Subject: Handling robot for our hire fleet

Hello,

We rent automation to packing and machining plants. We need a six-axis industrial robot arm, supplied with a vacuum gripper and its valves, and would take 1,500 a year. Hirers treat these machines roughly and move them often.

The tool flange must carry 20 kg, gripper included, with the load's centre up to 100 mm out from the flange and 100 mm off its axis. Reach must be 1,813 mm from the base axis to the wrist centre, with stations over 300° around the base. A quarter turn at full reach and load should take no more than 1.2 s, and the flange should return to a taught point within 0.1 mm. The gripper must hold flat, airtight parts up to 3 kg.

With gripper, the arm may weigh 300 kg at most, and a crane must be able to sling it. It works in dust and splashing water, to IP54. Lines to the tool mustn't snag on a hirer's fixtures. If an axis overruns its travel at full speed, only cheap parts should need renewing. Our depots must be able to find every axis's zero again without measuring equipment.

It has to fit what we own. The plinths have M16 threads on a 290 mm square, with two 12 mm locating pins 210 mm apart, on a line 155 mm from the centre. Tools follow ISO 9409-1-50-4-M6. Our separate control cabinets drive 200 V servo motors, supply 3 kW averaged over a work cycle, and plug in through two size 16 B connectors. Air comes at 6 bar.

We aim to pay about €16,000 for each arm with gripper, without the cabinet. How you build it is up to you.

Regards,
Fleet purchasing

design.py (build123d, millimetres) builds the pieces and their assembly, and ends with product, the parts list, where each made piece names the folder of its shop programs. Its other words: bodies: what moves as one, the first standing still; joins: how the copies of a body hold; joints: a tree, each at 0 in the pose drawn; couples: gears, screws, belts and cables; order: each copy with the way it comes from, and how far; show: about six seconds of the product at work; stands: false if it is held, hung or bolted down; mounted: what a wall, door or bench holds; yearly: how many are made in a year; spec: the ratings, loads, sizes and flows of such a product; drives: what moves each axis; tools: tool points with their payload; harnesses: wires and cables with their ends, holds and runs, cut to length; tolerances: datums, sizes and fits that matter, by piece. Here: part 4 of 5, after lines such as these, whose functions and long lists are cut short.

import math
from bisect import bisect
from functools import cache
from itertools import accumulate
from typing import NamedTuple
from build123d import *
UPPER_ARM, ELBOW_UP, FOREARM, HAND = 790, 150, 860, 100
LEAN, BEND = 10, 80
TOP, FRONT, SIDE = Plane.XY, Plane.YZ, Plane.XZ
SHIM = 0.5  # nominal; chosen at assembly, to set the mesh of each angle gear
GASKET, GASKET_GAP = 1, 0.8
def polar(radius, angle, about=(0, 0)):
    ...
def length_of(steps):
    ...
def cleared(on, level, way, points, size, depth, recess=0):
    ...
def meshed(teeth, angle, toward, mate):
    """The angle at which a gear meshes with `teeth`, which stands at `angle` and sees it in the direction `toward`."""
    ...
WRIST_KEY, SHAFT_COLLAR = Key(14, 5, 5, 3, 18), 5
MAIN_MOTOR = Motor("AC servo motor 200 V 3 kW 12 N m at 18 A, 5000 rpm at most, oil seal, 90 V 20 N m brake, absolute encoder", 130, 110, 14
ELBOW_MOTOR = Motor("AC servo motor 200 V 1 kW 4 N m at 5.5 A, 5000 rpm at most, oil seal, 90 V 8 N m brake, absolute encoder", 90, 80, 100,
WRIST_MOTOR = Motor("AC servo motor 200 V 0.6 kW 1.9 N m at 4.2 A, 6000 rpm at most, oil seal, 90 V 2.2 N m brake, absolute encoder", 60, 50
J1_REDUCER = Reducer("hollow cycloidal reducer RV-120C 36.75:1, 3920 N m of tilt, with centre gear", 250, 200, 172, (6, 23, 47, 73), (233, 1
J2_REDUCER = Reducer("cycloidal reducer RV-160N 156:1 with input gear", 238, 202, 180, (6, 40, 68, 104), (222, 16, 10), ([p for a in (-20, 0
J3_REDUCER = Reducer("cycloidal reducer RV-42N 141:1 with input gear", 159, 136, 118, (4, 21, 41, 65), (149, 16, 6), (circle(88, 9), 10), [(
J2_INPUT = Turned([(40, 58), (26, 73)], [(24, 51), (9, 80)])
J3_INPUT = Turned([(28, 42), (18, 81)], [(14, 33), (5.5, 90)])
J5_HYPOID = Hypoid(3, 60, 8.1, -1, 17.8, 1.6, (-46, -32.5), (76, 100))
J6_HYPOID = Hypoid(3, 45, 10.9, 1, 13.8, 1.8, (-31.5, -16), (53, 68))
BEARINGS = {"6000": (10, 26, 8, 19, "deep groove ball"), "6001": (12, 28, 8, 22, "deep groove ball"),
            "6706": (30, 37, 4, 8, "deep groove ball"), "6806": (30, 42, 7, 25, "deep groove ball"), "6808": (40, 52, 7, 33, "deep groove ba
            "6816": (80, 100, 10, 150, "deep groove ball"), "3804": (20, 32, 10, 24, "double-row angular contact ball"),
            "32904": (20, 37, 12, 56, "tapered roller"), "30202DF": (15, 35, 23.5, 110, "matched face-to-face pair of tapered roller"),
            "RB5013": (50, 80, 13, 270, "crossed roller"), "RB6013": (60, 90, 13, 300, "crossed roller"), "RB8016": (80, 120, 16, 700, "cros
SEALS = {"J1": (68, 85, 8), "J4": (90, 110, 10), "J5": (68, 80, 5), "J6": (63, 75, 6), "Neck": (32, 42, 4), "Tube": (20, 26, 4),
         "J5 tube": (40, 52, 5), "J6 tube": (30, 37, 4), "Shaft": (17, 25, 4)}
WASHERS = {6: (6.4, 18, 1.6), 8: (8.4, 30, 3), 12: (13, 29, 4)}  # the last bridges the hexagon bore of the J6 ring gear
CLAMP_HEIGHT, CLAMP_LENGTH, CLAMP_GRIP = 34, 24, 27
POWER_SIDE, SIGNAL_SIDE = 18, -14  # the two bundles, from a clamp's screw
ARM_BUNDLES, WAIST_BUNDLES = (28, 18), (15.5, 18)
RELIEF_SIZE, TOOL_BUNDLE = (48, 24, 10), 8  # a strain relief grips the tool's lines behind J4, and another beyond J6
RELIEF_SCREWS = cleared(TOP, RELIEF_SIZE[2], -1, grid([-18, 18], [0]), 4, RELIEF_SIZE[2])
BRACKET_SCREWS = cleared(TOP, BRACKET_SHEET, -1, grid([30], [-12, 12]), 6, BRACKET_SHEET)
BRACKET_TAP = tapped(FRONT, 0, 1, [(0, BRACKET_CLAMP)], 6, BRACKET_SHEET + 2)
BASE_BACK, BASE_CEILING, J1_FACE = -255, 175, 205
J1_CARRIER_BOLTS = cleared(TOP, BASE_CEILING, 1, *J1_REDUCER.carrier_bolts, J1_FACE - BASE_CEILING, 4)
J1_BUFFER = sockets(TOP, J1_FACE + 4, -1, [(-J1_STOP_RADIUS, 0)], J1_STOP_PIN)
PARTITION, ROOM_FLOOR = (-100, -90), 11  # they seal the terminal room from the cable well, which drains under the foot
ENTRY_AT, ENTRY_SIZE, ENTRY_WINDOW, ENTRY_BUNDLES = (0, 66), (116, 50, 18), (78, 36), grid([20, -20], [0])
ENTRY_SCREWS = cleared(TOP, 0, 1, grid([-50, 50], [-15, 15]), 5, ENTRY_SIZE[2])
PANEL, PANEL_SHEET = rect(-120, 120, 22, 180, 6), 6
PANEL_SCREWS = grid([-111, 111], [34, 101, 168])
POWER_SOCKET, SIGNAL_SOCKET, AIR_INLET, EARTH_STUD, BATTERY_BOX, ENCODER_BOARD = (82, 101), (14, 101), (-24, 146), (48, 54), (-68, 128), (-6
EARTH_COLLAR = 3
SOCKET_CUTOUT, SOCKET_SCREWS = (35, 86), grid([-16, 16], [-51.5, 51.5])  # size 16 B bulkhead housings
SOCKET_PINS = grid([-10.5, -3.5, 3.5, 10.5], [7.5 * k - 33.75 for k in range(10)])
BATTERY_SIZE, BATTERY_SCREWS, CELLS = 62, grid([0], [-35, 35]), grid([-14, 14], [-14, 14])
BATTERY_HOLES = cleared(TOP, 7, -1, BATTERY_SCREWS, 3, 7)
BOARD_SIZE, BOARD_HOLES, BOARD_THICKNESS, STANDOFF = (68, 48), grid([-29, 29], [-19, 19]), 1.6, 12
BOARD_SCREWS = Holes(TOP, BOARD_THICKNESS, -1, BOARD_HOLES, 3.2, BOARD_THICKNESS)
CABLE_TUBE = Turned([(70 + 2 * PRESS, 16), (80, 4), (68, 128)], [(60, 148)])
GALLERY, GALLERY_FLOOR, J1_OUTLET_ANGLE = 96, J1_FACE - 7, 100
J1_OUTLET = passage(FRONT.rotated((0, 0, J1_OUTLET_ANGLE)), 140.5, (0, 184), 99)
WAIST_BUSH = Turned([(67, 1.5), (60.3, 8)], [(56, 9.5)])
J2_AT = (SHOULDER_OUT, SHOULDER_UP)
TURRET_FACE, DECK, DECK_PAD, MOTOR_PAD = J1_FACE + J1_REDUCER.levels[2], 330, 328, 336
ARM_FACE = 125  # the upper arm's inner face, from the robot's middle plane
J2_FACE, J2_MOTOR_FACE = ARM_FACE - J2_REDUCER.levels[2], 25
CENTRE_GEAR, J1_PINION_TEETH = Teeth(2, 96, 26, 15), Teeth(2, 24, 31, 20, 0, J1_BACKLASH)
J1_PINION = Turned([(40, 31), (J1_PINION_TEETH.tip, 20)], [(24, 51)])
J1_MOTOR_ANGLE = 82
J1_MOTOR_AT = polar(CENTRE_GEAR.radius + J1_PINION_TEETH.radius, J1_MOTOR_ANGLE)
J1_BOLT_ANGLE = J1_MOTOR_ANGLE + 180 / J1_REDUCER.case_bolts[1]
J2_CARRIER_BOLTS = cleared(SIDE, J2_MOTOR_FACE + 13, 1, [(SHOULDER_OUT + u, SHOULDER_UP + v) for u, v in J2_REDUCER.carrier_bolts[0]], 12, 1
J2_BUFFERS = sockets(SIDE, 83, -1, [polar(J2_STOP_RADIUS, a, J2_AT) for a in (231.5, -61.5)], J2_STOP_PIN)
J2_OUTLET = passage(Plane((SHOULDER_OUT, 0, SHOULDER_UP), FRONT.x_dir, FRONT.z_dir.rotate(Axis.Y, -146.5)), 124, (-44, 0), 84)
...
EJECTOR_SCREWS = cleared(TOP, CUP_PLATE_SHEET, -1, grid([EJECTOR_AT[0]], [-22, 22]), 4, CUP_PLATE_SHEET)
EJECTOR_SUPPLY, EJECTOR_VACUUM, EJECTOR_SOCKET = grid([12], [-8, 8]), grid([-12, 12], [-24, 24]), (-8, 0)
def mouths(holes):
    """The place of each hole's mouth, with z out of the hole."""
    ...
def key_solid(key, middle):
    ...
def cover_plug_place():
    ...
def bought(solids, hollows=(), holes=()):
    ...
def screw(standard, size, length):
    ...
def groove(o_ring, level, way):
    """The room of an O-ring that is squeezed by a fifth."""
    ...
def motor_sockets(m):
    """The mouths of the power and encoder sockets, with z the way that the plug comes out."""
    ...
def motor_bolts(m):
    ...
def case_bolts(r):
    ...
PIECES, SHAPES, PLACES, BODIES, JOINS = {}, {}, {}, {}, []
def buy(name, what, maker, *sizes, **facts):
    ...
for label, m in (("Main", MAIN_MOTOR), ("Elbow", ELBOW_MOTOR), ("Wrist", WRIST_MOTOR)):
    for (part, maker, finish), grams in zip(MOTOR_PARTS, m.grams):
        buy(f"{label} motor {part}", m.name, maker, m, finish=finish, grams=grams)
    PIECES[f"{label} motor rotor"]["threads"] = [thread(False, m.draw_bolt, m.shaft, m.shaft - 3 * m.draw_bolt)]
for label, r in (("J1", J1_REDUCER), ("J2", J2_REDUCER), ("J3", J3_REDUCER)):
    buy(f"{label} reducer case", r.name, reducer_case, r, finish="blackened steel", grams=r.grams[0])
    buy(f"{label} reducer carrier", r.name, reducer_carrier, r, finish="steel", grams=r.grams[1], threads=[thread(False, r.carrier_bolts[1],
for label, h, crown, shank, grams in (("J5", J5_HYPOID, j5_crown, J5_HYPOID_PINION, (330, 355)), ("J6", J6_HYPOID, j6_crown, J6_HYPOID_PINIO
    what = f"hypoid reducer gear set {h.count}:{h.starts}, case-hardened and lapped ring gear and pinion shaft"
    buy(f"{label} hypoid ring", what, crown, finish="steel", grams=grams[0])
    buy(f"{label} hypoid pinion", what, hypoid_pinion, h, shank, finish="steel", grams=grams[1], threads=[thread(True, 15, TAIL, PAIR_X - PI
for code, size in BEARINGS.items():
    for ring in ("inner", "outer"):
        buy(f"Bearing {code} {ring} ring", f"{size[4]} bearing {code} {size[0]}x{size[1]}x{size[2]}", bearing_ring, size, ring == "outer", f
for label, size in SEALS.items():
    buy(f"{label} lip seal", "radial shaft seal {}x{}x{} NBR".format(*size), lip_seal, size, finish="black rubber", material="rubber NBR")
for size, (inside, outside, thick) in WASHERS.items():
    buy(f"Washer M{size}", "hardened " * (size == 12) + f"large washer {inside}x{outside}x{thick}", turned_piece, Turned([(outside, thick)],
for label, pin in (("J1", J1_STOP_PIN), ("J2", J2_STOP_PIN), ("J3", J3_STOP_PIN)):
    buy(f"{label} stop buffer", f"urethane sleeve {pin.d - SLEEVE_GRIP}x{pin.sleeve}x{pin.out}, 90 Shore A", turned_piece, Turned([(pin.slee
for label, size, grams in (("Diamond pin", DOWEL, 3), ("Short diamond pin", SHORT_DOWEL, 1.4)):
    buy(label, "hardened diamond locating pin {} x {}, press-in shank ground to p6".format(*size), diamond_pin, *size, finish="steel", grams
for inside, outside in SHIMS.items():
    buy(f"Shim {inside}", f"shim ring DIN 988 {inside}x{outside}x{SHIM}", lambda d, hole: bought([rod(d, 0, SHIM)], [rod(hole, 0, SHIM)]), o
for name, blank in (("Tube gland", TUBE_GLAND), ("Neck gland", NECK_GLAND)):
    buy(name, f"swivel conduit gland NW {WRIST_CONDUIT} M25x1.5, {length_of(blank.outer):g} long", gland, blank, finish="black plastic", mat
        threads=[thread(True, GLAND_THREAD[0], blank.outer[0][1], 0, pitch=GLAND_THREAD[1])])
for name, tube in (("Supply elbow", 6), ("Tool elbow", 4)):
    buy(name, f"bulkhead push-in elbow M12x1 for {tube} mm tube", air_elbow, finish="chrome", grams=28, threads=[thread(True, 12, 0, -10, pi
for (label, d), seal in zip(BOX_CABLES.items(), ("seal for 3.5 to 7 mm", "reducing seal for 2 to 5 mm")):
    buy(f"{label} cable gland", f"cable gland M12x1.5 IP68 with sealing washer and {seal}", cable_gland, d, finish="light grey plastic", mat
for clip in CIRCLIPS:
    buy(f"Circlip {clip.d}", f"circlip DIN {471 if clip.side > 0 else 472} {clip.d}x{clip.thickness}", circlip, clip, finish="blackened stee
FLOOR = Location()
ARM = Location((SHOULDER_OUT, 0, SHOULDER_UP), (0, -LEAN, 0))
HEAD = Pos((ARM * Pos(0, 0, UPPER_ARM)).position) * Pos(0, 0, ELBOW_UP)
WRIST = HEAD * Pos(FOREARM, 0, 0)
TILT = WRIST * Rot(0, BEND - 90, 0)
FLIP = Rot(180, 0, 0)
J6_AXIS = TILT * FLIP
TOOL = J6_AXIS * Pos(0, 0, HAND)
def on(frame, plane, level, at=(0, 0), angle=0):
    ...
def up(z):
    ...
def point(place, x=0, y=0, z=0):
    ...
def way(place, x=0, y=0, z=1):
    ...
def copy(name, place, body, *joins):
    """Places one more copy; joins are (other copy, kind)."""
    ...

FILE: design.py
class Bench:
    """The steps that build the robot, or one of its groups."""

    def __init__(self, title, name, place, body):
        self.title, self.first = title, copy(name, place, body)
        self.steps = [{"put": [self.first]}]

    def step(self, copies, place, side=1, travel=60):
        self.steps.append({"put": copies, "from": way(place, z=side), "travel": travel})
        return copies

    def put(self, name, place, body, *joins, side=1, travel=60):
        """Fits a piece along its own z, from that side."""
        return self.step([copy(name, place, body, *joins)], place, side, travel)[0]

    def mount(self, group, place, side=1, travel=120, **more):
        self.steps.append({"group": group.title, "steps": group.steps})
        self.steps.append({"put": ["@" + group.title], "from": way(place, z=side), "travel": travel, **more})

    def fill(self, name, places, body, *joins, travel=40):
        return self.step([copy(name, place, body, *joins) for place in places], places[0], 1, travel)

    def screws(self, size, length, frame, holes, body, standard="ISO4762", depth=12):
        """Drives a screw into each of the holes, or one at the frame's origin."""
        kind = {"ISO4762": "Cap", "ISO7380": "Button", "ISO10642": "Countersunk"}[standard]
        name = buy(f"{kind} screw M{size}x{length}", f"{standard} M{size}x{length}", screw, standard, size, length, finish="blackened steel")
        return self.fill(name, [frame * m for m in mouths(holes)] if holes else [frame], body, travel=length + depth)

    def dowels(self, frame, holes, body, into):
        self.fill("Dowel" if holes.d == 6 else "Short dowel", [frame * m * up(1 - holes.depth) for m in mouths(holes)], body, (into, "press"), travel=20)

    def locators(self, frame, holes, body, into):
        """A round pin and a diamond pin, whose lands lie across the line between the two."""
        near, far = (frame * m * up(-holes.depth) for m in mouths(holes))
        names = ("Dowel", "Diamond pin") if holes.d == DOWEL[0] else ("Short dowel", "Short diamond pin")
        for name, place in zip(names, (near, Plane(far.position, near.position - far.position, way(far)).location)):
            self.put(name, place, body, (into, "press"), travel=20)

    def plugs(self, frame, ports, body):
        for holes in ports:
            self.fill("Grease plug", [frame * m for m in mouths(holes)], body)

    def outlet(self, holes, body):
        self.put("Taper plug", mouths(holes)[0] * up(-3.5), body, travel=30)

    def circlip(self, groove, frame, body, into, side=1):
        """Springs a circlip into its groove from that side."""
        clip, level = groove
        self.put(f"Circlip {clip.d}", frame * up(level + (clip.width - clip.thickness) * (side < 0)), body, (into, "clamp"), side=side, travel=20)

    def relief(self, label, place, body):
        """Screws on a strain relief, and keeps its place for the harness."""
        GLANDS[label] = self.put("Strain relief", place, body, travel=20), place, RELIEF_SIZE[2] - 4
        self.screws(4, 16, place, RELIEF_SCREWS, body)

    def bearing(self, code, place, inner, outer, side=1, travel=60, bonded=None):
        """inner and outer: the body and the copy on which that ring sits; bonded: the ring that isn't pressed."""
        self.step([copy(f"Bearing {code} {ring} ring", place, body, (where, "glue" if ring == bonded else "press")) for ring, (body, where) in (("inner", inner), ("outer", outer))], place, side, travel)

    def o_ring(self, size, face, body, rise=0.3):
        """Lays an O-ring on the face whose z points toward its groove."""
        name = buy("O-ring {}x{}".format(*size), "ORING {}x{}".format(*size), lambda: bought([Solid.make_torus(sum(size) / 2, size[1] / 2)]))
        return copy(name, face * up(rise * size[1]), body)

    def key(self, key, shaft, middle, body, into):
        size = f"{key.width}x{key.height}x{key.length}"
        name = buy(f"Key {size}", f"parallel key DIN 6885 {size}", lambda: bought([key_solid(key._replace(shaft=0, sunk=0), 0)]), finish="steel", material="steel C45")
        self.steps.append({"put": [copy(name, shaft * Pos(key.floor, 0, middle), body, (into, "press"))], "path": [way(shaft, 5, 0, 0), way(shaft, z=-70 if middle < 20 else 70)]})

    def earth_stud(self, place, body):
        EARTHS[body] = {"on": self.put("Earth stud", place, body), "by": "ring M6", "at": point(place, z=EARTH_COLLAR), "row": way(place)}

    def earth_nut(self, place, body):
        """The lock washer and nut that hold a ring terminal on a stud's collar."""
        for name, level in (("Earth lock washer", EARTH_COLLAR), ("Earth nut", EARTH_COLLAR + 1)):
            self.put(name, place * up(level), body)

    def stop(self, name, frame, holes, body, into, buffer=None):
        for mouth in mouths(holes):
            pin = self.put(name, frame * mouth * up(-holes.depth), body, (into, "press"), travel=70)
            if buffer:
                self.put(buffer, frame * mouth, body, (pin, "press"), travel=80)

    def clamp(self, name, frame, holes, power_side, body):
        """Screws on a hose clamp with its power bore toward power_side, and keeps its place for the harness."""
        mouth = mouths(holes)[0]
        place = frame * Plane(mouth.position, power_side, way(mouth)).location
        label = self.put(name, place, body, travel=40)
        self.screws(6, *((10, place * up(2)) if name == "Hose clip" else (35, place * up(CLAMP_GRIP))), None, body)
        return label, place

    def reducer(self, label, r, place, case_body, carrier_body, length):
        self.step([self.o_ring(r.o_rings[1], place * up(r.levels[2]) * FLIP, case_body)], place, -1)
        case = place * Rot(0, 0, J1_BOLT_ANGLE * (r is J1_REDUCER) + LEAN * (r is not J1_REDUCER))
        self.step([copy(f"{label} reducer case", case, case_body), copy(f"{label} reducer carrier", place, carrier_body)], place, -1, 90)
        self.screws(r.case_bolts[2], length, case, case_bolts(r), case_body)
        self.step([self.o_ring(r.o_rings[0], place, carrier_body)], place, -1)

    def motor(self, axis, label, m, place, body, pinion, angle, draw, bolt):
        """Keys the pinion on a motor, and screws the motor to its seat; angle is the rotor's, from the stator."""
        rotor = place * Rot(0, 0, angle)
        unit = Bench(f"{axis} motor", f"{label} motor stator", place, body)
        parts = [copy(f"{label} motor rotor", rotor, f"{axis} rotor"), *(copy(f"{label} motor {part}", place, body) for part in ("brake", "encoder"))]
        unit.steps[0]["put"] += parts
        unit.put(pinion[0], rotor * up(SHAFT_COLLAR), f"{axis} rotor")
        end = rotor * up(SHAFT_COLLAR + length_of(pinion[1].outer))
        if pinion[1] is J1_PINION:
            unit.put("Washer M8", end, f"{axis} rotor")
            end *= up(WASHERS[8][2])
        unit.screws(m.draw_bolt, draw, end, None, f"{axis} rotor")
        unit.step([self.o_ring(m.o_ring, place * FLIP, body)], place, 1, 160)
        self.mount(unit, place, -1, 170)
        self.screws(m.bolt, bolt, place, motor_bolts(m), body)
        MOTORS[axis] = (m, place, unit.first, parts[0], parts[2])


MOTORS, CLAMPS, GLANDS, EARTHS = {}, {}, {}, {}
robot = Bench("robot", "Base", FLOOR, "base")
TUBE_FOOT = up(GALLERY_FLOOR - CABLE_TUBE.outer[0][1])
robot.put("Cable tube", TUBE_FOOT, "base", ("Base-1", "press"))
robot.outlet(J1_OUTLET, "base")
for place in (TUBE_FOOT, TUBE_FOOT * up(length_of(CABLE_TUBE.outer)) * FLIP):
    robot.put("Waist bush", place * up(-WAIST_BUSH.outer[0][1]), "base", ("Cable tube-1", "press"), side=-1, travel=200)
robot.stop("J1 stop pin", FLOOR, J1_BUFFER, "base", "Base-1", "J1 stop buffer")
ENTRY = on(FLOOR, FRONT, PARTITION[0] - ENTRY_SIZE[2], ENTRY_AT)
robot.put("Cable entry", ENTRY, "base", side=-1, travel=180)
robot.screws(5, 25, ENTRY, ENTRY_SCREWS, "base")

# J1: the reducer's case is bolted under the turret, and its carrier to the base
waist = Bench("waist", "Turret", FLOOR, "turret")
waist.put("J1 lip seal", up(322) * FLIP, "turret", ("Turret-1", "press"), travel=90)
centre = Bench("centre gear", "J1 centre gear", up(257), "J1 centre gear")
centre.bearing("6816", up(302), ("J1 centre gear", centre.first), ("turret", waist.first), bonded="outer")
waist.mount(centre, FLOOR, -1, 80)
waist.reducer("J1", J1_REDUCER, up(J1_FACE), "turret", "base", 40)
robot.mount(waist, FLOOR, 1, 160)
robot.screws(12, 50, FLOOR, J1_CARRIER_BOLTS, "base")
robot.plugs(FLOOR, [J1_PORT], "turret")
robot.outlet(J2_OUTLET, "turret")
robot.earth_stud(mouths(TURRET_EARTH)[0], "turret")
robot.stop("J2 stop pin", FLOOR, J2_BUFFERS, "turret", "Turret-1", "J2 stop buffer")
robot.fill("Lifting eye", [mouth for holes in EYE_SEATS for mouth in mouths(holes)], "turret")
CLAMPS["deck"] = robot.clamp("Arm hose clamp", FLOOR, DECK_CLAMP, (-1, 0, 0), "turret")

# J2 and J3: both cases are bolted to the upper arm, and their carriers from the motors' side
arm = Bench("arm", "Upper arm", ARM, "upper arm")
arm.reducer("J2", J2_REDUCER, on(FLOOR, SIDE, J2_FACE, J2_AT), "upper arm", "turret", 50)
arm.reducer("J3", J3_REDUCER, on(HEAD, SIDE, J3_FACE, ELBOW_AT), "upper arm", "elbow", 35)
arm.stop("J2 stop dog", ARM, J2_DOG, "upper arm", arm.first)
arm.stop("J3 stop dog", ARM, J3_DOG, "upper arm", arm.first)
arm.plugs(ARM, ARM_PORTS, "upper arm")
arm.screws(6, 10, ARM, DRESS_SCREWS, "upper arm", "ISO7380")
for at in ARM_WINDOWS:
    arm.put("Core plug", on(ARM, SIDE, ARM_FACE + 1, at), "upper arm", (arm.first, "press"), side=-1)
for label, name, holes in zip(("low", "high", "clip"), ("Arm hose clamp", "Arm hose clamp", "Hose clip"), ARM_CLAMPS):
    CLAMPS[label] = arm.clamp(name, ARM, holes, (0, -1, 0), "upper arm")
robot.mount(arm, SIDE.location)
robot.screws(12, 40, FLOOR, J2_CARRIER_BOLTS, "turret", depth=70)
robot.motor("J1", "Main", MAIN_MOTOR, on(FLOOR, TOP, MOTOR_PAD, J1_MOTOR_AT, -90) * FLIP, "turret", ("J1 pinion", J1_PINION), -90 - meshed(CENTRE_GEAR, 0, J1_MOTOR_ANGLE, J1_PINION_TEETH), 20, 30)
bracket = Bench("turret bracket", "Cable bracket", TURRET_BRACKET, "turret")
CLAMPS["waist"] = bracket.clamp("Waist hose clamp", TURRET_BRACKET, BRACKET_TAP, (0, -1, 0), "turret")
robot.mount(bracket, FLOOR)
robot.screws(6, 12, TURRET_BRACKET, BRACKET_SCREWS, "turret")
robot.motor("J2", "Main", MAIN_MOTOR, on(FLOOR, SIDE, J2_MOTOR_FACE, J2_AT, -90), "turret", ("J2 input gear", J2_INPUT), 0, 100, 30)
elbow = Bench("elbow", "Elbow housing", HEAD, "elbow")
elbow.put("Guide bush", on(HEAD, FRONT, MOTOR_FACE), "elbow", ("Elbow housing-1", "press"))
elbow.put("Tube lip seal", on(HEAD, FRONT, HEAD_JOINT - SEALS["Tube"][2]), "elbow", ("Elbow housing-1", "press"))
elbow.plugs(HEAD, [J3_VENT], "elbow")
elbow.stop("J3 stop pin", HEAD, J3_BUFFER, "elbow", elbow.first, "J3 stop buffer")
elbow.stop("J3 rear pin", HEAD, J3_REAR_BUFFER, "elbow", elbow.first, "J3 rear stop buffer")
elbow.screws(6, 10, HEAD, LEVEL_SCREW, "elbow", "ISO7380")
robot.mount(elbow, SIDE.location, -1)
robot.screws(10, 35, HEAD, J3_CARRIER_BOLTS, "elbow")
J3_MOTOR = on(HEAD, SIDE, J3_MOTOR_FACE, ELBOW_AT)
adapter = Bench("motor adapter", "Motor adapter", J3_MOTOR, "elbow")
adapter.steps.append({"put": [adapter.o_ring(ADAPTER_RING, J3_MOTOR * up(length_of(ADAPTER.outer[:2])), "elbow", 0.75)], "in_place": "opened"})  # stretched over the spigot
robot.mount(adapter, J3_MOTOR, -1, 60)
robot.screws(6, 16, J3_MOTOR, ADAPTER_HOLES[0], "elbow")


def along(x, at=(0, 0), angle=0):
    """A place whose z runs along the forearm."""
    return on(HEAD, FRONT, x, at, angle)


# J4: bearing, spindle, both tube shafts and the forearm go on the gear head, then the wheels from behind
head = Bench("head", "Gear head", HEAD, "elbow")
head.bearing("6001", along(HEAD_FLOOR + 1, LAY_AT), ("lay shaft", "Lay shaft-1"), ("elbow", "Gear head-1"), -1, 120, bonded="inner")
head.bearing("RB8016", along(HEAD_FLOOR), ("forearm", "Spindle-1"), ("elbow", "Gear head-1"), -1, 130)
head.put("J4 clamp ring", along(HEAD_FLOOR - J4_RING[2]), "elbow", side=-1, travel=110)
head.screws(4, 20, along(HEAD_FLOOR - J4_RING[2]), J4_RING_SCREWS, "elbow", "ISO7380")
head.put("J4 lip seal", along(HEAD_NOSE) * FLIP, "elbow", ("Gear head-1", "press"), side=-1)

CLAMPS["nose"] = head.clamp("Arm hose clamp", HEAD, NOSE_CLAMP, (0, 0, -1), "elbow")
CLAMPS["side"] = head.clamp("Arm hose clamp", HEAD, SIDE_CLAMP, (0, 0, -1), "elbow")
head.put("Spindle", along(SPINDLE_X), "forearm")
head.put("J5 tube lip seal", along(SPINDLE_X + SEALS["J5 tube"][2]) * FLIP, "forearm", ("Spindle-1", "press"), travel=120)
head.dowels(along(SPINDLE_X), SPINDLE_HOLES[1], "forearm", "Spindle-1")
tube = Bench("tube shafts", "J5 tube shaft", along(J5_TUBE_X), "J5 tube")
tube.bearing("6808", along(SPINDLE_END - 7), ("J5 tube", tube.first), ("forearm", "Spindle-1"), -1, 140)
tube.put("J6 tube lip seal", along(J5_TRAIN_X + 6) * FLIP, "J5 tube", (tube.first, "press"), side=-1)
inner_tube = Bench("inner tube shaft", "J6 tube shaft", along(J6_WHEEL_X), "J6 tube")
inner_tube.bearing("6706", along(J5_TRAIN_X + 6), ("J6 tube", inner_tube.first), ("J5 tube", tube.first), -1, 240, bonded="outer")
inner_tube.put("Tube lip seal", along(J6_TRAIN_X + J6_TUBE_TEETH.width - SEALS["Tube"][2]), "J6 tube", (inner_tube.first, "press"))
tube.mount(inner_tube, along(0), 1, 240)
head.mount(tube, along(0), 1, 170)
head.step([copy("Forearm", HEAD, "forearm")], along(0), 1, 130)
head.put("J4 wheel", along(J4_WHEEL_X), "forearm", side=-1, travel=120)
head.screws(6, 90, along(J4_WHEEL_X), J4_WHEEL_HOLES[0], "forearm")
head.bearing("6808", along(J4_WHEEL_X), ("J5 tube", tube.first), ("forearm", "J4 wheel-1"), -1, 90)
LAY = along(LAY_X, LAY_AT, LAY_TURN)
head.dowels(HEAD, BRIDGE_PINS, "elbow", "Gear head-1")
lay = Bench("lay gear", "Lay shaft", LAY, "lay shaft")
lay.bearing("6001", along(BRIDGE_X + 4, LAY_AT), ("lay shaft", lay.first), ("elbow", "Bearing bridge-1"), -1, bonded="outer")
lay.put("Bearing bridge", along(BRIDGE_X, LAY_AT, LAY_ANGLE), "elbow", side=-1)
lay.key(LAY_KEY, LAY, KEY_AT, "lay shaft", lay.first)
lay.put("Lay wheel", LAY, "lay shaft", (lay.first, "press"), side=-1)
head.mount(lay, along(0), -1, 120)
head.screws(6, 16, along(BRIDGE_X, LAY_AT, LAY_ANGLE), BRIDGE_SCREWS, "elbow", depth=30)
head.key(J5_TUBE_KEY, along(J5_TUBE_X), KEY_AT, "J5 tube", tube.first)
head.put("J5 wheel", along(J5_WHEEL_X), "J5 tube", (tube.first, "press"), side=-1)
head.bearing("6806", along(J5_WHEEL_X), ("J6 tube", "J6 tube shaft-1"), ("J5 tube", "J5 wheel-1"), -1)
head.key(J6_TUBE_KEY, along(J6_WHEEL_X), KEY_AT, "J6 tube", "J6 tube shaft-1")
head.put("J6 wheel", along(J6_WHEEL_X), "J6 tube", ("J6 tube shaft-1", "press"), side=-1)
head.locators(HEAD, HEAD_PINS, "elbow", head.first)
head.plugs(HEAD, HEAD_PORTS, "elbow")
head.screws(6, 10, HEAD, HEAD_VENT, "elbow", "ISO7380")
robot.mount(head, along(0))
robot.screws(8, 30, HEAD, ELBOW_HEAD_SCREWS, "elbow")
robot.screws(8, 25, HEAD, BELLY_SCREWS, "elbow")
robot.put("Guide tube", along(MOTOR_FACE), "forearm", ("Forearm-1", "glue"), side=-1, travel=430)
robot.put("Edge bush", along(MOTOR_FACE - EDGE_BUSH.outer[0][1]), "forearm", ("Guide tube-1", "press"), side=-1, travel=20)
robot.relief("rear", along(MOTOR_FACE, angle=90) * FLIP, "elbow")
TUBE_END = along(GLAND_SEAT.level - TUBE_GLAND.outer[0][1])
GLANDS["front"] = robot.put("Tube gland", TUBE_END, "forearm"), TUBE_END, 25
robot.motor("J3", "Elbow", ELBOW_MOTOR, J3_MOTOR * Rot(0, 0, 180), "elbow", ("J3 input gear", J3_INPUT), 0, 100, 20)
robot.motor("J4", "Wrist", WRIST_MOTOR, along(MOTOR_FACE, J4_MOTOR_AT), "elbow", ("J4 pinion", J4_PINION), meshed(LAY_WHEEL_TEETH, LAY_TURN, J4_MOTOR_ANGLE, J4_PINION_TEETH), 45, 16)
robot.motor("J5", "Wrist", WRIST_MOTOR, along(MOTOR_FACE, J5_MOTOR_AT), "elbow", ("J5 pinion", J5_PINION), meshed(J5_WHEEL_TEETH, 0, J5_MOTOR_ANGLE, J5_PINION_TEETH), 30, 16)
robot.motor("J6", "Wrist", WRIST_MOTOR, along(MOTOR_FACE, J6_MOTOR_AT), "elbow", ("J6 pinion", J6_PINION), meshed(J6_WHEEL_TEETH, 0, J6_MOTOR_ANGLE, J6_PINION_TEETH), 14, 16)

# J6: the hollow flange and its mitre pair, in the tilt housing
flange = Bench("flange", "Tool flange", J6_AXIS * up(FLANGE_Z), "flange")
flange.dowels(J6_AXIS * up(FLANGE_Z), FLANGE_PINS, "flange", flange.first)
flange.dowels(J6_AXIS * up(FLANGE_Z), FLANGE_HOLES[2], "flange", flange.first)
flange.bearing("RB5013", J6_AXIS * up(J6_BEARING), ("flange", flange.first), ("hand", "Tilt housing-1"), -1, 80)
flange.put("Shim 50", J6_AXIS * up(J6_BEARING - SHIM), "flange", side=-1)
flange.put("Mitre wheel", J6_AXIS * up(MITRE_FRONT), "flange", side=-1)
flange.screws(4, 45, J6_AXIS * up(MITRE_FRONT), MITRE_SCREWS, "flange")
TRUNNION_PLACE, CROSS = on(TILT, SIDE, TRUNNION_Y), on(TILT, SIDE, MITRE_FRONT, angle=-90)
trunnion = Bench("trunnion", "Trunnion", TRUNNION_PLACE, "hand")
trunnion.locators(TRUNNION_PLACE, CROWN_PINS, "hand", trunnion.first)  # both carry torque; a hardened land bears 800 MPa at J5's peak if the screws give no help
trunnion.bearing("32904", TRUNNION_PLACE, ("cross shaft", "Cross shaft-1"), ("hand", trunnion.first), -1)
trunnion.put("Shim 20", TRUNNION_PLACE * up(-SHIM), "cross shaft", side=-1)
trunnion.put("Cross shaft", CROSS, "cross shaft", side=-1, travel=80)
trunnion.put("Bearing spacer", TRUNNION_PLACE * up(length_of(TRUNNION.inner[:1])), "cross shaft")
trunnion.bearing("32904", TRUNNION_PLACE * up(length_of(TRUNNION.inner[:2])), ("cross shaft", "Cross shaft-1"), ("hand", trunnion.first))
hand = Bench("hand", "Tilt housing", TILT, "hand")
hand.put("Neck lip seal", J6_AXIS * up(19.5), "hand", (hand.first, "press"), travel=70)
hand.mount(flange, J6_AXIS)
NECK = TILT * up(TILT_TOP - NECK_GLAND.outer[0][1])
GLANDS["neck"] = hand.put("Neck gland", NECK, "hand"), NECK, 11
hand.plugs(TILT, [TILT_VENT], "hand")
hand.dowels(TILT, J6_CAP_PIN, "hand", hand.first)
hand.put("J6 cap", J6_AXIS * up(CAP_LEVEL), "hand")
hand.screws(4, 16, J6_AXIS * up(CAP_LEVEL), J6_CAP_SCREWS, "hand")
hand.put("J6 lip seal", J6_AXIS * up(CAP_LEVEL + length_of(J6_CAP.inner[:2])) * FLIP, "hand", ("J6 cap-1", "press"), side=-1)
hand.dowels(TILT, TILT_PINS, "hand", hand.first)
hand.mount(trunnion, TRUNNION_PLACE)
hand.screws(4, 10, TRUNNION_PLACE, TRUNNION_HOLES[0], "hand")

# the gear carrier takes both drives from the tube shafts out to the side, and the cover seals them in
carrier = Bench("carrier", "Gear carrier", along(CARRIER_X), "forearm")
TRAINS, CARRIER_MIDDLE = list(enumerate((("J5", FLIP), ("J6", FLOOR)))), CARRIER_X + CARRIER_THICKNESS / 2
for k, (axis, facing) in TRAINS:
    carrier.bearing("3804", along(CARRIER_X + 2, SHAFTS_AT[k]), (f"{axis} shaft", f"Shaft gear-{k + 1}"), ("forearm", carrier.first))
    place = along(CARRIER_MIDDLE, IDLERS_AT[k], IDLER_TURNS[k]) * facing * up(CARRIER_THICKNESS / 2 - IDLER_PIN.outer[0][1])
    pin = carrier.put("Idler pin", place, "forearm", (carrier.first, "press"))
    carrier.circlip(PIN_GROOVES[0], place, "forearm", pin, -1)
carrier.put("Bearing keeper", along(CARRIER_X + KEEPER_LEVEL), "forearm")
carrier.screws(4, 10, along(CARRIER_X + KEEPER_LEVEL), KEEPER_SCREWS, "forearm")
for k, (axis, facing) in TRAINS:
    pin, pin_place = f"Idler pin-{k + 1}", PLACES["Idler pin"][k]
    collar = pin_place * up(length_of(IDLER_PIN.outer[:2]))
    place = collar * up(-IDLER.inner[0][1])
    idler = Bench(f"{axis} idler", "Idler", place, f"{axis} idler")
    idler.bearing("6000", collar, ("forearm", pin), (f"{axis} idler", idler.first))
    idler.circlip(IDLER_GROOVE, place, f"{axis} idler", idler.first)
    carrier.mount(idler, place, 1, 30)
    carrier.circlip(PIN_GROOVES[1], pin_place, "forearm", pin)
    place = along(CARRIER_MIDDLE, SHAFTS_AT[k], SHAFT_TURNS[k]) * facing * up(SPLINE.width - BEARINGS["3804"][2] / 2) * FLIP
    gear = carrier.put("Shaft gear", place, f"{axis} shaft", side=-1)
    carrier.circlip(SHAFT_GEAR_GROOVE, place, f"{axis} shaft", gear)
robot.locators(HEAD, CARRIER_PINS, "forearm", "Forearm-1")
robot.mount(carrier, SIDE.location, 1, 90)
robot.screws(6, 25, along(CARRIER_X), CARRIER_SCREWS, "forearm")
robot.locators(HEAD, BULKHEAD_PINS, "forearm", "Forearm-1")
cover = Bench("forearm cover", "Forearm cover", HEAD, "forearm")
cover.step([copy("Shaft lip seal", HEAD * m * up(SEALS["Shaft"][2] - BULKHEAD_SEATS.depth) * FLIP, "forearm", (cover.first, "press")) for m in mouths(BULKHEAD_SEATS)], along(0), 1, 270)
robot.mount(cover, SIDE.location, 1, 90)
robot.screws(5, 16, HEAD, SIDE_COVER_SCREWS, "forearm")
robot.plugs(HEAD, FOREARM_PORTS, "forearm")

# J5: the ring gears go in through the side opening, and the pinions screw into mesh from behind; the wrist then slides into the splines as one unit
wrist = Bench("wrist", "Wrist arm", WRIST, "forearm")
wrist.put("J5 lip seal", on(WRIST, SIDE, FOREARM_SIDE), "forearm", (wrist.first, "press"), travel=70)
wrist.bearing("RB6013", on(WRIST, SIDE, J5_BEARING), ("hand", trunnion.first), ("forearm", wrist.first))
wrist.put("J5 clamp ring", on(WRIST, SIDE, CROWN_LEVEL), "forearm")
wrist.screws(4, 16, on(WRIST, SIDE, CROWN_LEVEL), J5_RING_SCREWS, "forearm", "ISO10642")
wrist.mount(hand, TRUNNION_PLACE, -1)
wrist.put("Shim 60", on(TILT, SIDE, CROWN_LEVEL), "hand")
wrist.put("J5 hypoid ring", on(TILT, SIDE, CROWN_LEVEL), "hand")
wrist.screws(4, 12, on(TILT, SIDE, CROWN_LEVEL), J5_CROWN_SCREWS, "hand", "ISO10642")
J6_CROWN_PLACE = CROSS * up(CROWN_LEVEL + SHIM - MITRE_FRONT)
wrist.put("Shim 20", J6_CROWN_PLACE * up(-SHIM), "cross shaft")
wrist.put("J6 hypoid ring", J6_CROWN_PLACE, "cross shaft", ("Cross shaft-1", "press"))
wrist.put("Washer M12", J6_CROWN_PLACE * up(J6_CROWN.inner[0][1]), "cross shaft")
wrist.put("Cross shaft nut", J6_CROWN_PLACE * up(J6_CROWN.inner[0][1] + WASHERS[12][2]), "cross shaft")
for axis, h, shaft, at, angle in zip(("J5", "J6"), (J5_HYPOID, J6_HYPOID), (J5_SHAFT, J6_SHAFT), SHAFTS_AT, SHAFT_TURNS):
    wrist.put("Needle bearing", along(FOREARM + NEEDLE_X, at), "forearm", (wrist.first, "press"), side=-1, travel=130)
    pinion = Bench(f"{axis} pinion shaft", f"{axis} hypoid pinion", along(FOREARM + PINION_X, at, angle), f"{axis} shaft")
    pinion.put("Shim 15", along(FOREARM + PAIR_X + PAIR_WIDTH, at), f"{axis} shaft", side=-1)
    pinion.bearing("30202DF", along(FOREARM + PAIR_X, at), (f"{axis} shaft", pinion.first), ("forearm", wrist.first), -1)
    pinion.put("Pinion nut", along(FOREARM + PAIR_X - length_of(PINION_NUT.outer), at), f"{axis} shaft", side=-1)
    pinion.key(SHAFT_KEY, along(FOREARM + PINION_X, at, angle), KEY_AT, f"{axis} shaft", pinion.first)
    pinion.put(f"{axis} drive shaft", along(SHAFT_END - length_of(shaft.outer), at, angle), f"{axis} shaft", (pinion.first, "press"), side=-1)
    wrist.mount(pinion, along(0), -1, 190, lead=h.hand * h.lead, at=point(along(0, at)))
THRUST_X = FOREARM + PAIR_X - THRUST_THICKNESS
keeper = Bench("thrust plate", "Thrust plate", along(THRUST_X), "forearm")
keeper.step([copy("Shaft lip seal", along(THRUST_X, at), "forearm", (keeper.first, "press")) for at in SHAFTS_AT], along(0), -1)
wrist.mount(keeper, along(0), -1, 340)
wrist.screws(5, 20, along(THRUST_X), THRUST_SCREWS, "forearm")
wrist.step([copy("Wrist cover", WRIST, "forearm")], SIDE.location)
wrist.screws(4, 12, WRIST, WRIST_COVER_SCREWS, "forearm")
wrist.plugs(WRIST, [WRIST_PORT], "forearm")
robot.mount(wrist, along(0), 1, 340)
robot.fill("Pull dowel", [on(HEAD, SIDE, TONGUE_FACE + TONGUE_PIN_DEPTH - 1, at) * FLIP for at in TONGUE_PINS.points], "forearm", ("Forearm-1", "press"), travel=50)
robot.screws(8, 30, HEAD, TONGUE_BOLTS, "forearm")

# valve box
box = Bench("valve box", "Valve box", HEAD, "elbow")
VALVES, VALVE_BOARD = on(HEAD, TOP, BOX_FLOOR, VALVES_AT), on(HEAD, TOP, BOX_FLOOR + STANDOFF, VALVE_BOARD_AT)
BOX_ELBOWS = [along(BOX_X[0] + 2, BOX_INLET, -90) * FLIP, *(along(BOX_X[1] - 2, at) for at in BOX_OUTLETS)]
ELBOWS = [box.put("Tool elbow" if k else "Supply elbow", place, "elbow") for k, place in enumerate(BOX_ELBOWS)]
box.put("Box vent", along(BOX_X[0] + 2, BOX_VENT) * FLIP, "elbow")
for label, mouth in zip(BOX_CABLES, mouths(BOX_GLANDS)):
    GLANDS[label.lower()] = box.put(f"{label} cable gland", HEAD * mouth, "elbow"), HEAD * mouth, 14
box.put("Valve block", VALVES, "elbow", travel=90)
box.screws(4, 10, VALVES, VALVE_SCREWS, "elbow")
box.fill("Standoff", [HEAD * m for m in mouths(BOX_STANDOFFS)], "elbow", travel=90)
box.put("Valve board", VALVE_BOARD, "elbow", travel=90)
box.screws(3, 6, VALVE_BOARD, BOARD_SCREWS, "elbow")
robot.put("Box plate", on(HEAD, TOP, ELBOW_PAD), "elbow")
robot.mount(box, HEAD, 1, 180)
robot.screws(8, 25, HEAD, BOX_SCREWS, "elbow")

# gripper
FOOT_PLACE = TOOL * up(POST_Z + POST_LENGTH)
CUP_PLACE = FOOT_PLACE * up(PLATE)
EJECTOR = CUP_PLACE * Pos(*EJECTOR_AT)
post = Bench("tool post", "Tool post", TOOL * Pos(*POST_AT, POST_Z), "flange")
HOSE_ANGLE = TOOL * Location((ANGLE_REACH, 0, POST_Z + ANGLE_Z), (0, -90, 0))
post.put("Hose angle", HOSE_ANGLE, "flange")
post.screws(5, 14, HOSE_ANGLE, ANGLE_SCREWS, "flange")
post.put("Edge bush", on(HOSE_ANGLE, FRONT, -EDGE_BUSH.outer[0][1], (0, ANGLE_REACH)), "flange", ("Hose angle-1", "press"), side=-1, travel=20)
post.relief("tool", on(HOSE_ANGLE, FRONT, 0, (0, ANGLE_REACH)) * FLIP, "flange")
PAD_PLACE = on(TOOL, FRONT, POST_AT[0] + POST_SIZE / 2, (0, POST_Z + POST_PAD_Z))
post.put("Post pad", PAD_PLACE, "flange")
post.screws(5, 16, PAD_PLACE, POST_PAD_SCREWS, "flange")
post.put("Head plate", TOOL * up(HEAD_PLATE_Z), "flange", side=-1)
post.screws(6, 25, TOOL * up(HEAD_PLATE_Z), HEAD_PLATE_HOLES[1], "flange")
cups = Bench("cup plate", "Cup plate", CUP_PLACE, "flange")
cups.put("Foot plate", FOOT_PLACE, "flange", side=-1)
cups.screws(6, 16, CUP_PLACE, CUP_PLATE_SCREWS, "flange")
cups.put("Vacuum ejector", EJECTOR, "flange", side=-1)
cups.screws(4, 12, CUP_PLACE, EJECTOR_SCREWS, "flange")
cups.fill("Suction cup", [CUP_PLACE * m for m in mouths(CUPS)], "flange")
robot.put("Tool adapter", TOOL * up(-3), "flange")
robot.mount(post, TOOL)
robot.screws(6, 45, TOOL * up(HEAD_PLATE_Z), HEAD_PLATE_HOLES[0], "flange")
robot.mount(cups, TOOL)
robot.screws(6, 25, FOOT_PLACE, FOOT_PLATE_HOLES[0], "flange")

# the connector plate is wired behind the base, on loops that let it out by 140 mm, and then shut
PANEL_PLACE = on(FLOOR, FRONT, BASE_BACK - GASKET_GAP - PANEL_SHEET)
outside = lambda at: PANEL_PLACE * Pos(*at) * FLIP
ENCODER_BOARD_PLACE = PANEL_PLACE * Pos(*ENCODER_BOARD, PANEL_SHEET + STANDOFF)
panel = Bench("connector plate", "Connector plate", PANEL_PLACE, "base")
for name, at in (("Power socket", POWER_SOCKET), ("Signal socket", SIGNAL_SOCKET)):
    panel.put(name, outside(at), "base")
    panel.screws(4, 8, outside(at), cleared(TOP, 4, -1, SOCKET_SCREWS, 4, 4), "base")
panel.step([copy("Battery box", outside(BATTERY_BOX), "base"), *(copy("Battery cell", outside(BATTERY_BOX) * Pos(*at, -46), "base") for at in CELLS)], PANEL_PLACE, -1)
panel.put("Battery lid", outside(BATTERY_BOX), "base")
panel.screws(3, 10, outside(BATTERY_BOX), BATTERY_HOLES, "base")
panel.put("Air inlet", outside(AIR_INLET), "base")
PANEL_EARTH = PANEL_PLACE * Pos(*EARTH_STUD, PANEL_SHEET)
panel.earth_stud(PANEL_EARTH, "base")
panel.earth_nut(PANEL_EARTH, "base")
panel.fill("Standoff", [ENCODER_BOARD_PLACE * Pos(*at, -STANDOFF) for at in BOARD_HOLES], "base")
panel.put("Encoder board", ENCODER_BOARD_PLACE, "base")
PANEL_READY = panel.screws(3, 6, ENCODER_BOARD_PLACE, BOARD_SCREWS, "base")[-1]
LAST_BEFORE_WIRING = robot.put("Panel gasket", on(FLOOR, FRONT, BASE_BACK - (GASKET + GASKET_GAP) / 2), "base", side=-1)
robot.mount(panel, PANEL_PLACE, -1, 80)

robot.screws(6, 16, PANEL_PLACE, cleared(TOP, 0, 1, PANEL_SCREWS, 6, PANEL_SHEET), "base")

# covers, after the harnesses
robot.earth_nut(mouths(TURRET_EARTH)[0], "turret")
robot.put("Cover stay", FLOOR, "turret", travel=20)
robot.screws(6, 12, FLOOR, STAY_SCREWS, "turret")
robot.step([copy("Shoulder cover", FLOOR, "turret")], SIDE.location, -1, 240)
robot.fill("Washer M6", mouths(COVER_SCREWS), "turret")
robot.screws(6, 10, Pos(0, WASHERS[6][2], 0), COVER_SCREWS, "turret", "ISO7380")
robot.put("Cover plug", cover_plug_place(), "turret", ("Shoulder cover-1", "snap"))
LID = HEAD * up(GASKET_GAP)
LAMP = on(LID, TOP, BOX_TOP, LAMP_AT)
robot.put("Lid gasket", on(HEAD, TOP, BOX_SEAM - (GASKET - GASKET_GAP) / 2), "elbow")
lid = Bench("lid", "Box lid", LID, "elbow")
lid.put("Pilot lamp", LAMP, "elbow")
lid.put("Lamp nut", LAMP * up(-BOX_WALL - 6), "elbow", side=-1)
robot.mount(lid, HEAD, 1, 60)
robot.screws(4, 30, LID, LID_SCREWS, "elbow")

# ================================================================ harnesses
# Supply, all from the controller's cabinet through the two sockets on the base:
#   200 V three-phase from one servo amplifier an axis, at rated torque: J1 12.5 A and J2 18 A (45 A peak) on 4 mm2, J3 5.5 A (14 A) on 1 mm2, J4 to J6 3.4 A (9 A) on 0.75 mm2;
#   at full speed the back-EMF is 192, 182 and 185 V on J1 to J3. The cores are loose in their sleeves, which lets them twist through J1
#   90 V brake output, 0.4 A a brake, on two cores to each motor; the springs close the brakes without it
#   5 V, 0.9 A to the encoder board, and on to the six encoders with their data pairs; 6 V from the battery box keeps their turn counts
#   The encoder screens go through the board to the signal socket, and through its plated holes and standoffs to the earthed connector plate
#   24 V, 0.2 A to the valve board, with three outputs (two valves, lamp) and one input (vacuum switch); air at 6 bar to the valve block
#   Earth: a stud on the connector plate and one on the turret; the elbow is earthed by the cores of its four motors. The supplies' fuses are in the cabinet.
# The stop buttons are on the cabinet and the pendant; they open the amplifiers' contactors and the brake output.
X, Y, Z = [1, 0, 0], [0, 1, 0], [0, 0, 1]
AXES = list(MOTORS)
MOTOR_CORES, BRAKE_CORES = {"U": "brown", "V": "black", "W": "grey", "PE": "green-yellow"}, {"BRK+": "red", "BRK-": "blue"}
MOTOR_FEEDS = dict(zip(AXES, [(4, 12.5), (4, 18), (1, 5.5), *[(0.75, 3.4)] * 3]))  # mm2, amps
ENCODER_CORES = {"+5V": "red", "0V": "black", "VBAT": "pink", "{}_SD+": "white", "{}_SD-": "brown", "SCREEN": "grey"}
PAIR_CORES = list(ENCODER_CORES)[3:]
IO_CORES = {"+24V": "red", "GND": "blue", "VALVE1": "white", "VALVE2": "brown", "LAMP": "green", "VACUUM": "yellow"}
ENCODER_NETS = [[net.format(axis) for axis in axes for net in ENCODER_CORES] for axes in (AXES[:3], AXES[3:])]  # the boards' pins, in order
FEEDBACK_NETS = [net.format(axis) for axis in AXES for net in PAIR_CORES] + ["+5V", "0V"]
VALVE_NETS, LAMP_NETS, SENSOR_NETS = ["VALVE1", "GND", "VALVE2", "GND"], ["LAMP", "GND"], ["SENSOR24", "GND", "VACUUM"]


def end(piece, by, place, **more):
    return {"on": piece, "by": by, "at": point(place), "out": way(place), "row": way(place, 1, 0, 0), **more}


def socket_end(piece, at):
    back = outside(at) * up(-18) * FLIP
    return end(piece, "spring", back, pins={str(k + 1): point(back, *pin) for k, pin in enumerate(SOCKET_PINS)})


def on_board(board, ref):
    return {"board": f"{board} board-1", "ref": ref}


def clamped(side, *labels):
    return {label: {"by": CLAMPS[label][0], "at": point(CLAMPS[label][1], side, 0, CLAMP_HEIGHT / 2), "along": way(CLAMPS[label][1], 0, 1, 0)} for label in labels}


def hose(d, start, stop):
    return {"kind": f"blue PU hose {d} mm", "d": d, "from": start, "to": stop}


def air_line(name, start, stop, length, *via, d=6, **more):
    return {"name": name, "ends": {"a": start, "b": stop}, "runs": [["a", length, *via, "b"]], "cables": [hose(d, "a", "b")], **more}


def motor_wires(k, axis):
    size, amps = MOTOR_FEEDS[axis]
    phases = [[net if net == "PE" else f"{axis}_{net}", f"socket.{4 * k + pin}", f"{axis}.{pin}", f"{size} mm2 {colour} PTFE flex 600 V", amps * (net != "PE")] for pin, (net, colour) in enumerate(MOTOR_CORES.items(), 1)]
    return phases + [[f"{axis}_{net}", f"socket.{2 * k + pin + 24}", f"{axis}.{pin}", f"0.34 mm2 {colour} PTFE flex 600 V", 0.4] for pin, (net, colour) in enumerate(BRAKE_CORES.items(), 5)]


def encoder_cable(k, axis):
    cores = [[net.format(axis), str(6 * (k % 3) + pin), str(pin), colour, 0.15 if pin < 3 else 0.02] for pin, (net, colour) in enumerate(ENCODER_CORES.items(), 1)]
    return {"kind": "6x0.14 screened twisted-pair robot cable", "d": 4.7, "from": "arm" if k < 3 else "wrist", "to": axis, "cores": cores}


def data_pair(k, axis):
    cores = [[net.format(axis), str(3 * k + pin), str(3 * k + pin), ENCODER_CORES[net], 0.02] for pin, net in enumerate(PAIR_CORES, 1)]
    return {"kind": "3x0.14 screened twisted-pair cable", "d": 2.8, "from": "socket", "to": "feedback", "cores": cores}


def entered(k):
    return {"by": "Cable entry-1", "at": point(ENTRY, *ENTRY_BUNDLES[k], ENTRY_SIZE[2] / 2), "along": X}


def gripped(*labels):
    return {label: {"by": gland, "at": point(place, z=height), "along": way(place)} for label, (gland, place, height) in GLANDS.items() if label in labels}


def sleeved(*via):
    return {"via": list(via), "cover": "sleeve"}


def motor_ends(k, plug):
    """Each motor's power (0) or encoder (1) plug."""
    return {axis: end(stator if k == 0 and m is not WRIST_MOTOR else encoder, plug(m), place * motor_sockets(m)[k], keyed="coding ring and axis label") for axis, (m, place, stator, _, encoder) in MOTORS.items()}


ARM_HOLDS = ("waist", "deck", "low", "high", "nose", "side")
POWER = {
    "name": "Power", "after": LAST_BEFORE_WIRING,
    "ends": {"socket": {**socket_end("Power socket-1", POWER_SOCKET), "amps": 40, "mm2": 6}, **motor_ends(0, lambda m: "M23 6" if m is MAIN_MOTOR else "M17 6"), "bond": {**EARTHS["turret"], "out": [0.8, 0.6, 0]}},
    "holds": {"base": entered(0), **clamped(POWER_SIDE, *ARM_HOLDS), "shoulder": {"at": [-23, 10, 572], "along": Z}, "elbow": {"at": [10, 131, 1366], "along": X}},
    "runs": [sleeved("socket", 280, [-190, 84, 102], [-140, 88, 70], [-160, 62, 30], [-180, 25, 48], "base", 560, [-55, 18, 72], [-5, 14, 130], [2, 13, 200], [-5, 12, 330], "waist", 32, "shoulder"),
             ["shoulder", 370, [-35, 22, 602], [-52, 36, 570], [-45, 44, 450], [-25, 46, 360], "bond"],
             sleeved("shoulder", 215, [-5, 18, 610], [28, 30, 600], [36, 40, 560], [22, 38, 510], "J1"), sleeved("shoulder", 560, [-8, 16, 622], [45, 28, 618], [70, 42, 540], [98, 55, 440], [105, 130, 385], [140, 175, 415], "J2"),
             sleeved("shoulder", 450, [-32, -6, 618], [-70, -48, 610], [-86, -50, 530], [-102, -14, 430], [-104, -28, 360], "deck"),
             {"via": ["deck", 880, [-104, -160, 335], [-100, -270, 310], [-70, -380, 350], [-20, -385, 440], [10, -290, 490], [10, -205, 560], "low", 310, "high", 800,
                      [-60, -205, 1035], [-10, -225, 1025], [60, -222, 1015], [148, -200, 1050], [215, -160, 1140], [255, -115, 1250], "nose", 212, [268, 95, 1345], "side", 175, "elbow"], "cover": "conduit 21"},
             sleeved("elbow", 168, [-55, 150, 1355], [-58, 155, 1320], "J3"), sleeved("elbow", 208, [-88, 125, 1368], [-111, 92, 1372], "J4"),
             sleeved("elbow", 233, [-88, 122, 1385], [-118, 90, 1425], "J5"), sleeved("elbow", 288, [-88, 120, 1360], [-133, 60, 1370], "J6")],
    "wires": [["PE", "socket.26", "bond.1", "4 mm2 green-yellow PTFE flex"], *(wire for k, axis in enumerate(AXES) for wire in motor_wires(k, axis))]}
EARTH = {
    "name": "Earth", "after": EARTHS["base"]["on"],
    "ends": {"socket": end("Power socket-1", "screw", outside(POWER_SOCKET) * Pos(-12, -40, -18) * FLIP), "stud": {**EARTHS["base"], "out": Z}},
    "runs": [["socket", 110, [-222, 58, 132], [-236, 48, 105], "stud"]], "wires": [["PE", "socket.1", "stud.1", "4 mm2 green-yellow"]]}
SIGNAL = {
    "name": "Signal", "after": LAST_BEFORE_WIRING,
    "ends": {"socket": socket_end("Signal socket-1", SIGNAL_SOCKET), "feedback": on_board("Encoder", "J1"), **{label: {**on_board("Encoder", ref), "keyed": "axis labels"} for label, ref in (("arm", "J2"), ("wrist", "J4"))},
             "io": {**on_board("Valve", "J1"), "fitted_in_place": True},
             **motor_ends(1, lambda m: "M12 8"), "air": end("Air inlet-1", "fitting", outside(AIR_INLET) * up(-14) * FLIP), "box": end(ELBOWS[0], "fitting", BOX_ELBOWS[0] * ELBOW_MOUTH)},
    "holds": {"base": entered(1), **clamped(SIGNAL_SIDE, *ARM_HOLDS), "clip": {"by": CLAMPS["clip"][0], "at": point(CLAMPS["clip"][1], POWER_SIDE, 0, ARM_BUNDLES[1] / 2 + 3), "along": way(ARM)},
              **gripped("control"), "panel": {"at": [-165, -20, 66], "along": X}, "shoulder": {"at": [-23, -22, 570], "along": Z}, "elbow": {"at": [10, 131, 1400], "along": X}},
    "runs": [["socket", 150, [-205, -5, 80], [-200, -45, 52], "feedback"], ["socket", 250, [-170, 16, 105], [-135, 10, 135], [-180, -5, 135], [-205, -16, 90], "panel"],
             ["arm", 250, [-175, -85, 70], [-135, -90, 45], [-170, -70, 22], [-205, -35, 45], "panel"], ["wrist", 240, [-175, -62, 76], [-135, -68, 50], [-170, -52, 22], [-203, -26, 42], "panel"],
             ["air", 250, [-175, -40, 146], [-135, -70, 135], [-165, -80, 110], [-203, -40, 85], "panel"], ["panel", 57, "base"],
             sleeved("base", 560, [-55, -18, 72], [-5, -14, 130], [2, -13, 200], [-5, -14, 330], "waist", 30, "shoulder"),
             ["shoulder", 235, [-18, -35, 615], [0, -75, 610], [12, -70, 570], [16, -20, 567], "J1"], ["shoulder", 640, [-10, -10, 630], [52, 22, 630], [80, 26, 520], [110, 70, 385], [140, 170, 370], "J2"],
             sleeved("shoulder", 400, [-24, -45, 610], [-36, -94, 590], [-48, -78, 490], [-66, -28, 410], [-70, -36, 358], "deck", 600, [-62, -150, 335], [-20, -200, 345], [5, -190, 430], [5, -170, 560], "low", 310, "high", 153, "clip", 650,
                     [-70, -200, 1165], [-6, -215, 1185], [97, -210, 1215], [178, -180, 1255], [245, -120, 1315], "nose", 215, [268, 95, 1378], "side", 178, "elbow"),
             ["elbow", 220, [-70, 160, 1385], [-108, 172, 1335], "J3"], ["elbow", 198, [-68, 140, 1405], [-95, 112, 1395], "J4"], ["elbow", 203, [-68, 135, 1412], [-93, 110, 1435], "J5"], ["elbow", 228, [-73, 122, 1408], [-108, 70, 1408], "J6"],
             ["elbow", 285, [-90, 140, 1425], [-135, 85, 1440], [-103, 22, 1435], "control", 148, [-92, -62, 1442], [-55, -80, 1455], "io"],
             ["elbow", 495, [-95, 145, 1395], [-150, 80, 1365], [-115, -10, 1345], [-115, -70, 1350], [-160, -88, 1380], "box"]],
    "wires": [[net, f"socket.{pin}", f"feedback.{pin}", "AWG24 " + ENCODER_CORES[net], 0.9] for pin, net in list(enumerate(FEEDBACK_NETS, 1))[-2:]],
    "cables": [*(cable(k, axis) for k, axis in enumerate(AXES) for cable in (encoder_cable, data_pair)), hose(6, "air", "box"),
               {"kind": "6x0.25 robot cable", "from": "socket", "to": "io", "cores": [[net, str(24 + pin), str(pin), colour, 0.2] for pin, (net, colour) in enumerate(IO_CORES.items(), 1)]}]}
ejector_port = lambda at, by="fitting": end("Vacuum ejector-1", by, EJECTOR * Pos(*at, -EJECTOR_SIZE[2] - 8) * FLIP)
COIL_RADIUS, COIL_AT, COIL_ANGLE, COIL_EIGHTHS, COIL_START, COIL_RISE = 40, (-5, 0), 225, 21, 65, 35  # the sleeved lines lie in a loose coil round J6's axis
COIL = [point(TOOL, *polar(min(COIL_RADIUS, 18 + 8 * k), COIL_ANGLE + 45 * k, COIL_AT), COIL_START + COIL_RISE * k / COIL_EIGHTHS) for k in range(COIL_EIGHTHS)]
TOOL_LINES = {
    "name": "Tool", "after": LAST_BEFORE_WIRING,
    "ends": {**{f"out{k}": end(ELBOWS[k], "fitting", BOX_ELBOWS[k] * ELBOW_MOUTH) for k in (1, 2)}, **{f"in{k}": ejector_port(at) for k, at in enumerate(EJECTOR_SUPPLY, 1)},
             "board": {**on_board("Valve", "J4"), "fitted_in_place": True}, "switch": ejector_port(EJECTOR_SOCKET, "M8 3")},
    "holds": gripped("sensor", "rear", "front", "neck", "tool"),
    "runs": [["out1", 95, "rear"], ["out2", 54, "rear"], ["board", 115, [15, -62, 1452], [48.8, -40, 1449], "sensor", 120, [75, 22, 1451], "rear"], ["rear", 432, "front"],
             {"via": ["front", 465, [660, 35, 1458], [760, 105, 1480], [850, 65, 1515], "neck"], "cover": f"conduit {WRIST_CONDUIT}"},
             {"via": ["neck", 900, point(TOOL, z=30), *COIL, "tool"], "cover": "blue sleeve"}, ["tool", 63, "in1"], ["tool", 63, "in2"],
             ["tool", 125, point(TOOL, -13, 0, 184), point(TOOL, -27, 0, 162), point(TOOL, -40, 0, 140), "switch"]],
    "cables": [hose(4, "out1", "in1"), hose(4, "out2", "in2"),
               {"kind": "3x0.14 thin-walled robot cable", "d": BOX_CABLES["Sensor"], "from": "board", "to": "switch", "cores": [[net, str(k), pin, colour, 0.03] for k, (net, pin, colour) in enumerate(zip(SENSOR_NETS, "134", ("brown", "blue", "black")), 1)]}]}  # IEC 61076-2-104


def leads(name, board, ref, unit, nets, amps, length, *via, after=LAST_BEFORE_WIRING):
    wires = [[net, f"board.{pin}", f"unit.{pin}", "AWG24 " + ("red" if pin % 2 else "black"), amps] for pin, net in enumerate(nets, 1)]
    return {"name": name, "after": after, "ends": {"board": on_board(board, ref), "unit": unit}, "runs": [["board", length, *via, "unit"]], "wires": wires}


HARNESSES = [
    POWER, EARTH, SIGNAL, TOOL_LINES,
    leads("Battery", "Encoder", "J3", end("Battery box-1", "lead", outside(BATTERY_BOX) * up(-50) * FLIP), ["BATTERY", "0V"], 0.01, 130, [-185, -58, 95], after=PANEL_READY),
    leads("Valves", "Valve", "J2", end("Valve block-1", "lead", VALVES * Pos(0, 6.5, 36)), VALVE_NETS, 0.05, 95, [-45, -70, 1462]),
    leads("Lamp", "Valve", "J3", end("Pilot lamp-1", "screw", LAMP * up(-30) * FLIP), LAMP_NETS, 0.02, 145, [-75, -55, 1440], [-115, -70, 1420], [-110, -48, 1440]),
    *(air_line(f"Valve hose {k + 1}", end("Valve block-1", "fitting", VALVES * port), end(ELBOWS[k], "fitting", BOX_ELBOWS[k] * up(-14) * FLIP), length, d=4 if k else 6, after=LAST_BEFORE_WIRING)
      for k, (port, length) in enumerate(zip(VALVE_PORTS, (92, 115, 125)))),
    *(air_line(f"Cup hose {k + 1}", ejector_port(at), end(f"Suction cup-{k + 1}", "fitting", CUP_PLACE * cup * up(-CUP_STEM) * FLIP), length, point(CUP_PLACE, (EJECTOR_AT[0] + at[0] + cup.position.X) / 2, 1.8 * at[1], -120))
      for k, (at, cup, length) in enumerate(zip(EJECTOR_VACUUM, mouths(CUPS), (200, 200, 210, 210))))]


# ================================================================ axes and drives
def hinge(name, parent, body, place, span=None, side=1):
    return {"name": name, "type": "hinge", "on": parent, "moves": body, "at": point(place), "axis": way(place, z=side), **({"range": span} if span else {})}


def spinner(body, parent, place, side=1):
    return hinge(body, parent, body, place, side=side)


def geared(follower, driver, teeth, driving_teeth, *between):
    return {"follows": follower, "drive": driver, "ratio": -driving_teeth.count / teeth.count, "between": between}


def unit(follower, driver, ratio, *between):
    return {"follows": follower, "drive": driver, "ratio": ratio, "between": between, "unit": True}


def drive(axis, rated, peak, speed, **more):
    return {"joint": axis, "by": MOTORS[axis][2:4], "rated": rated, "peak": peak, "speed": speed, "brake": True, **more}
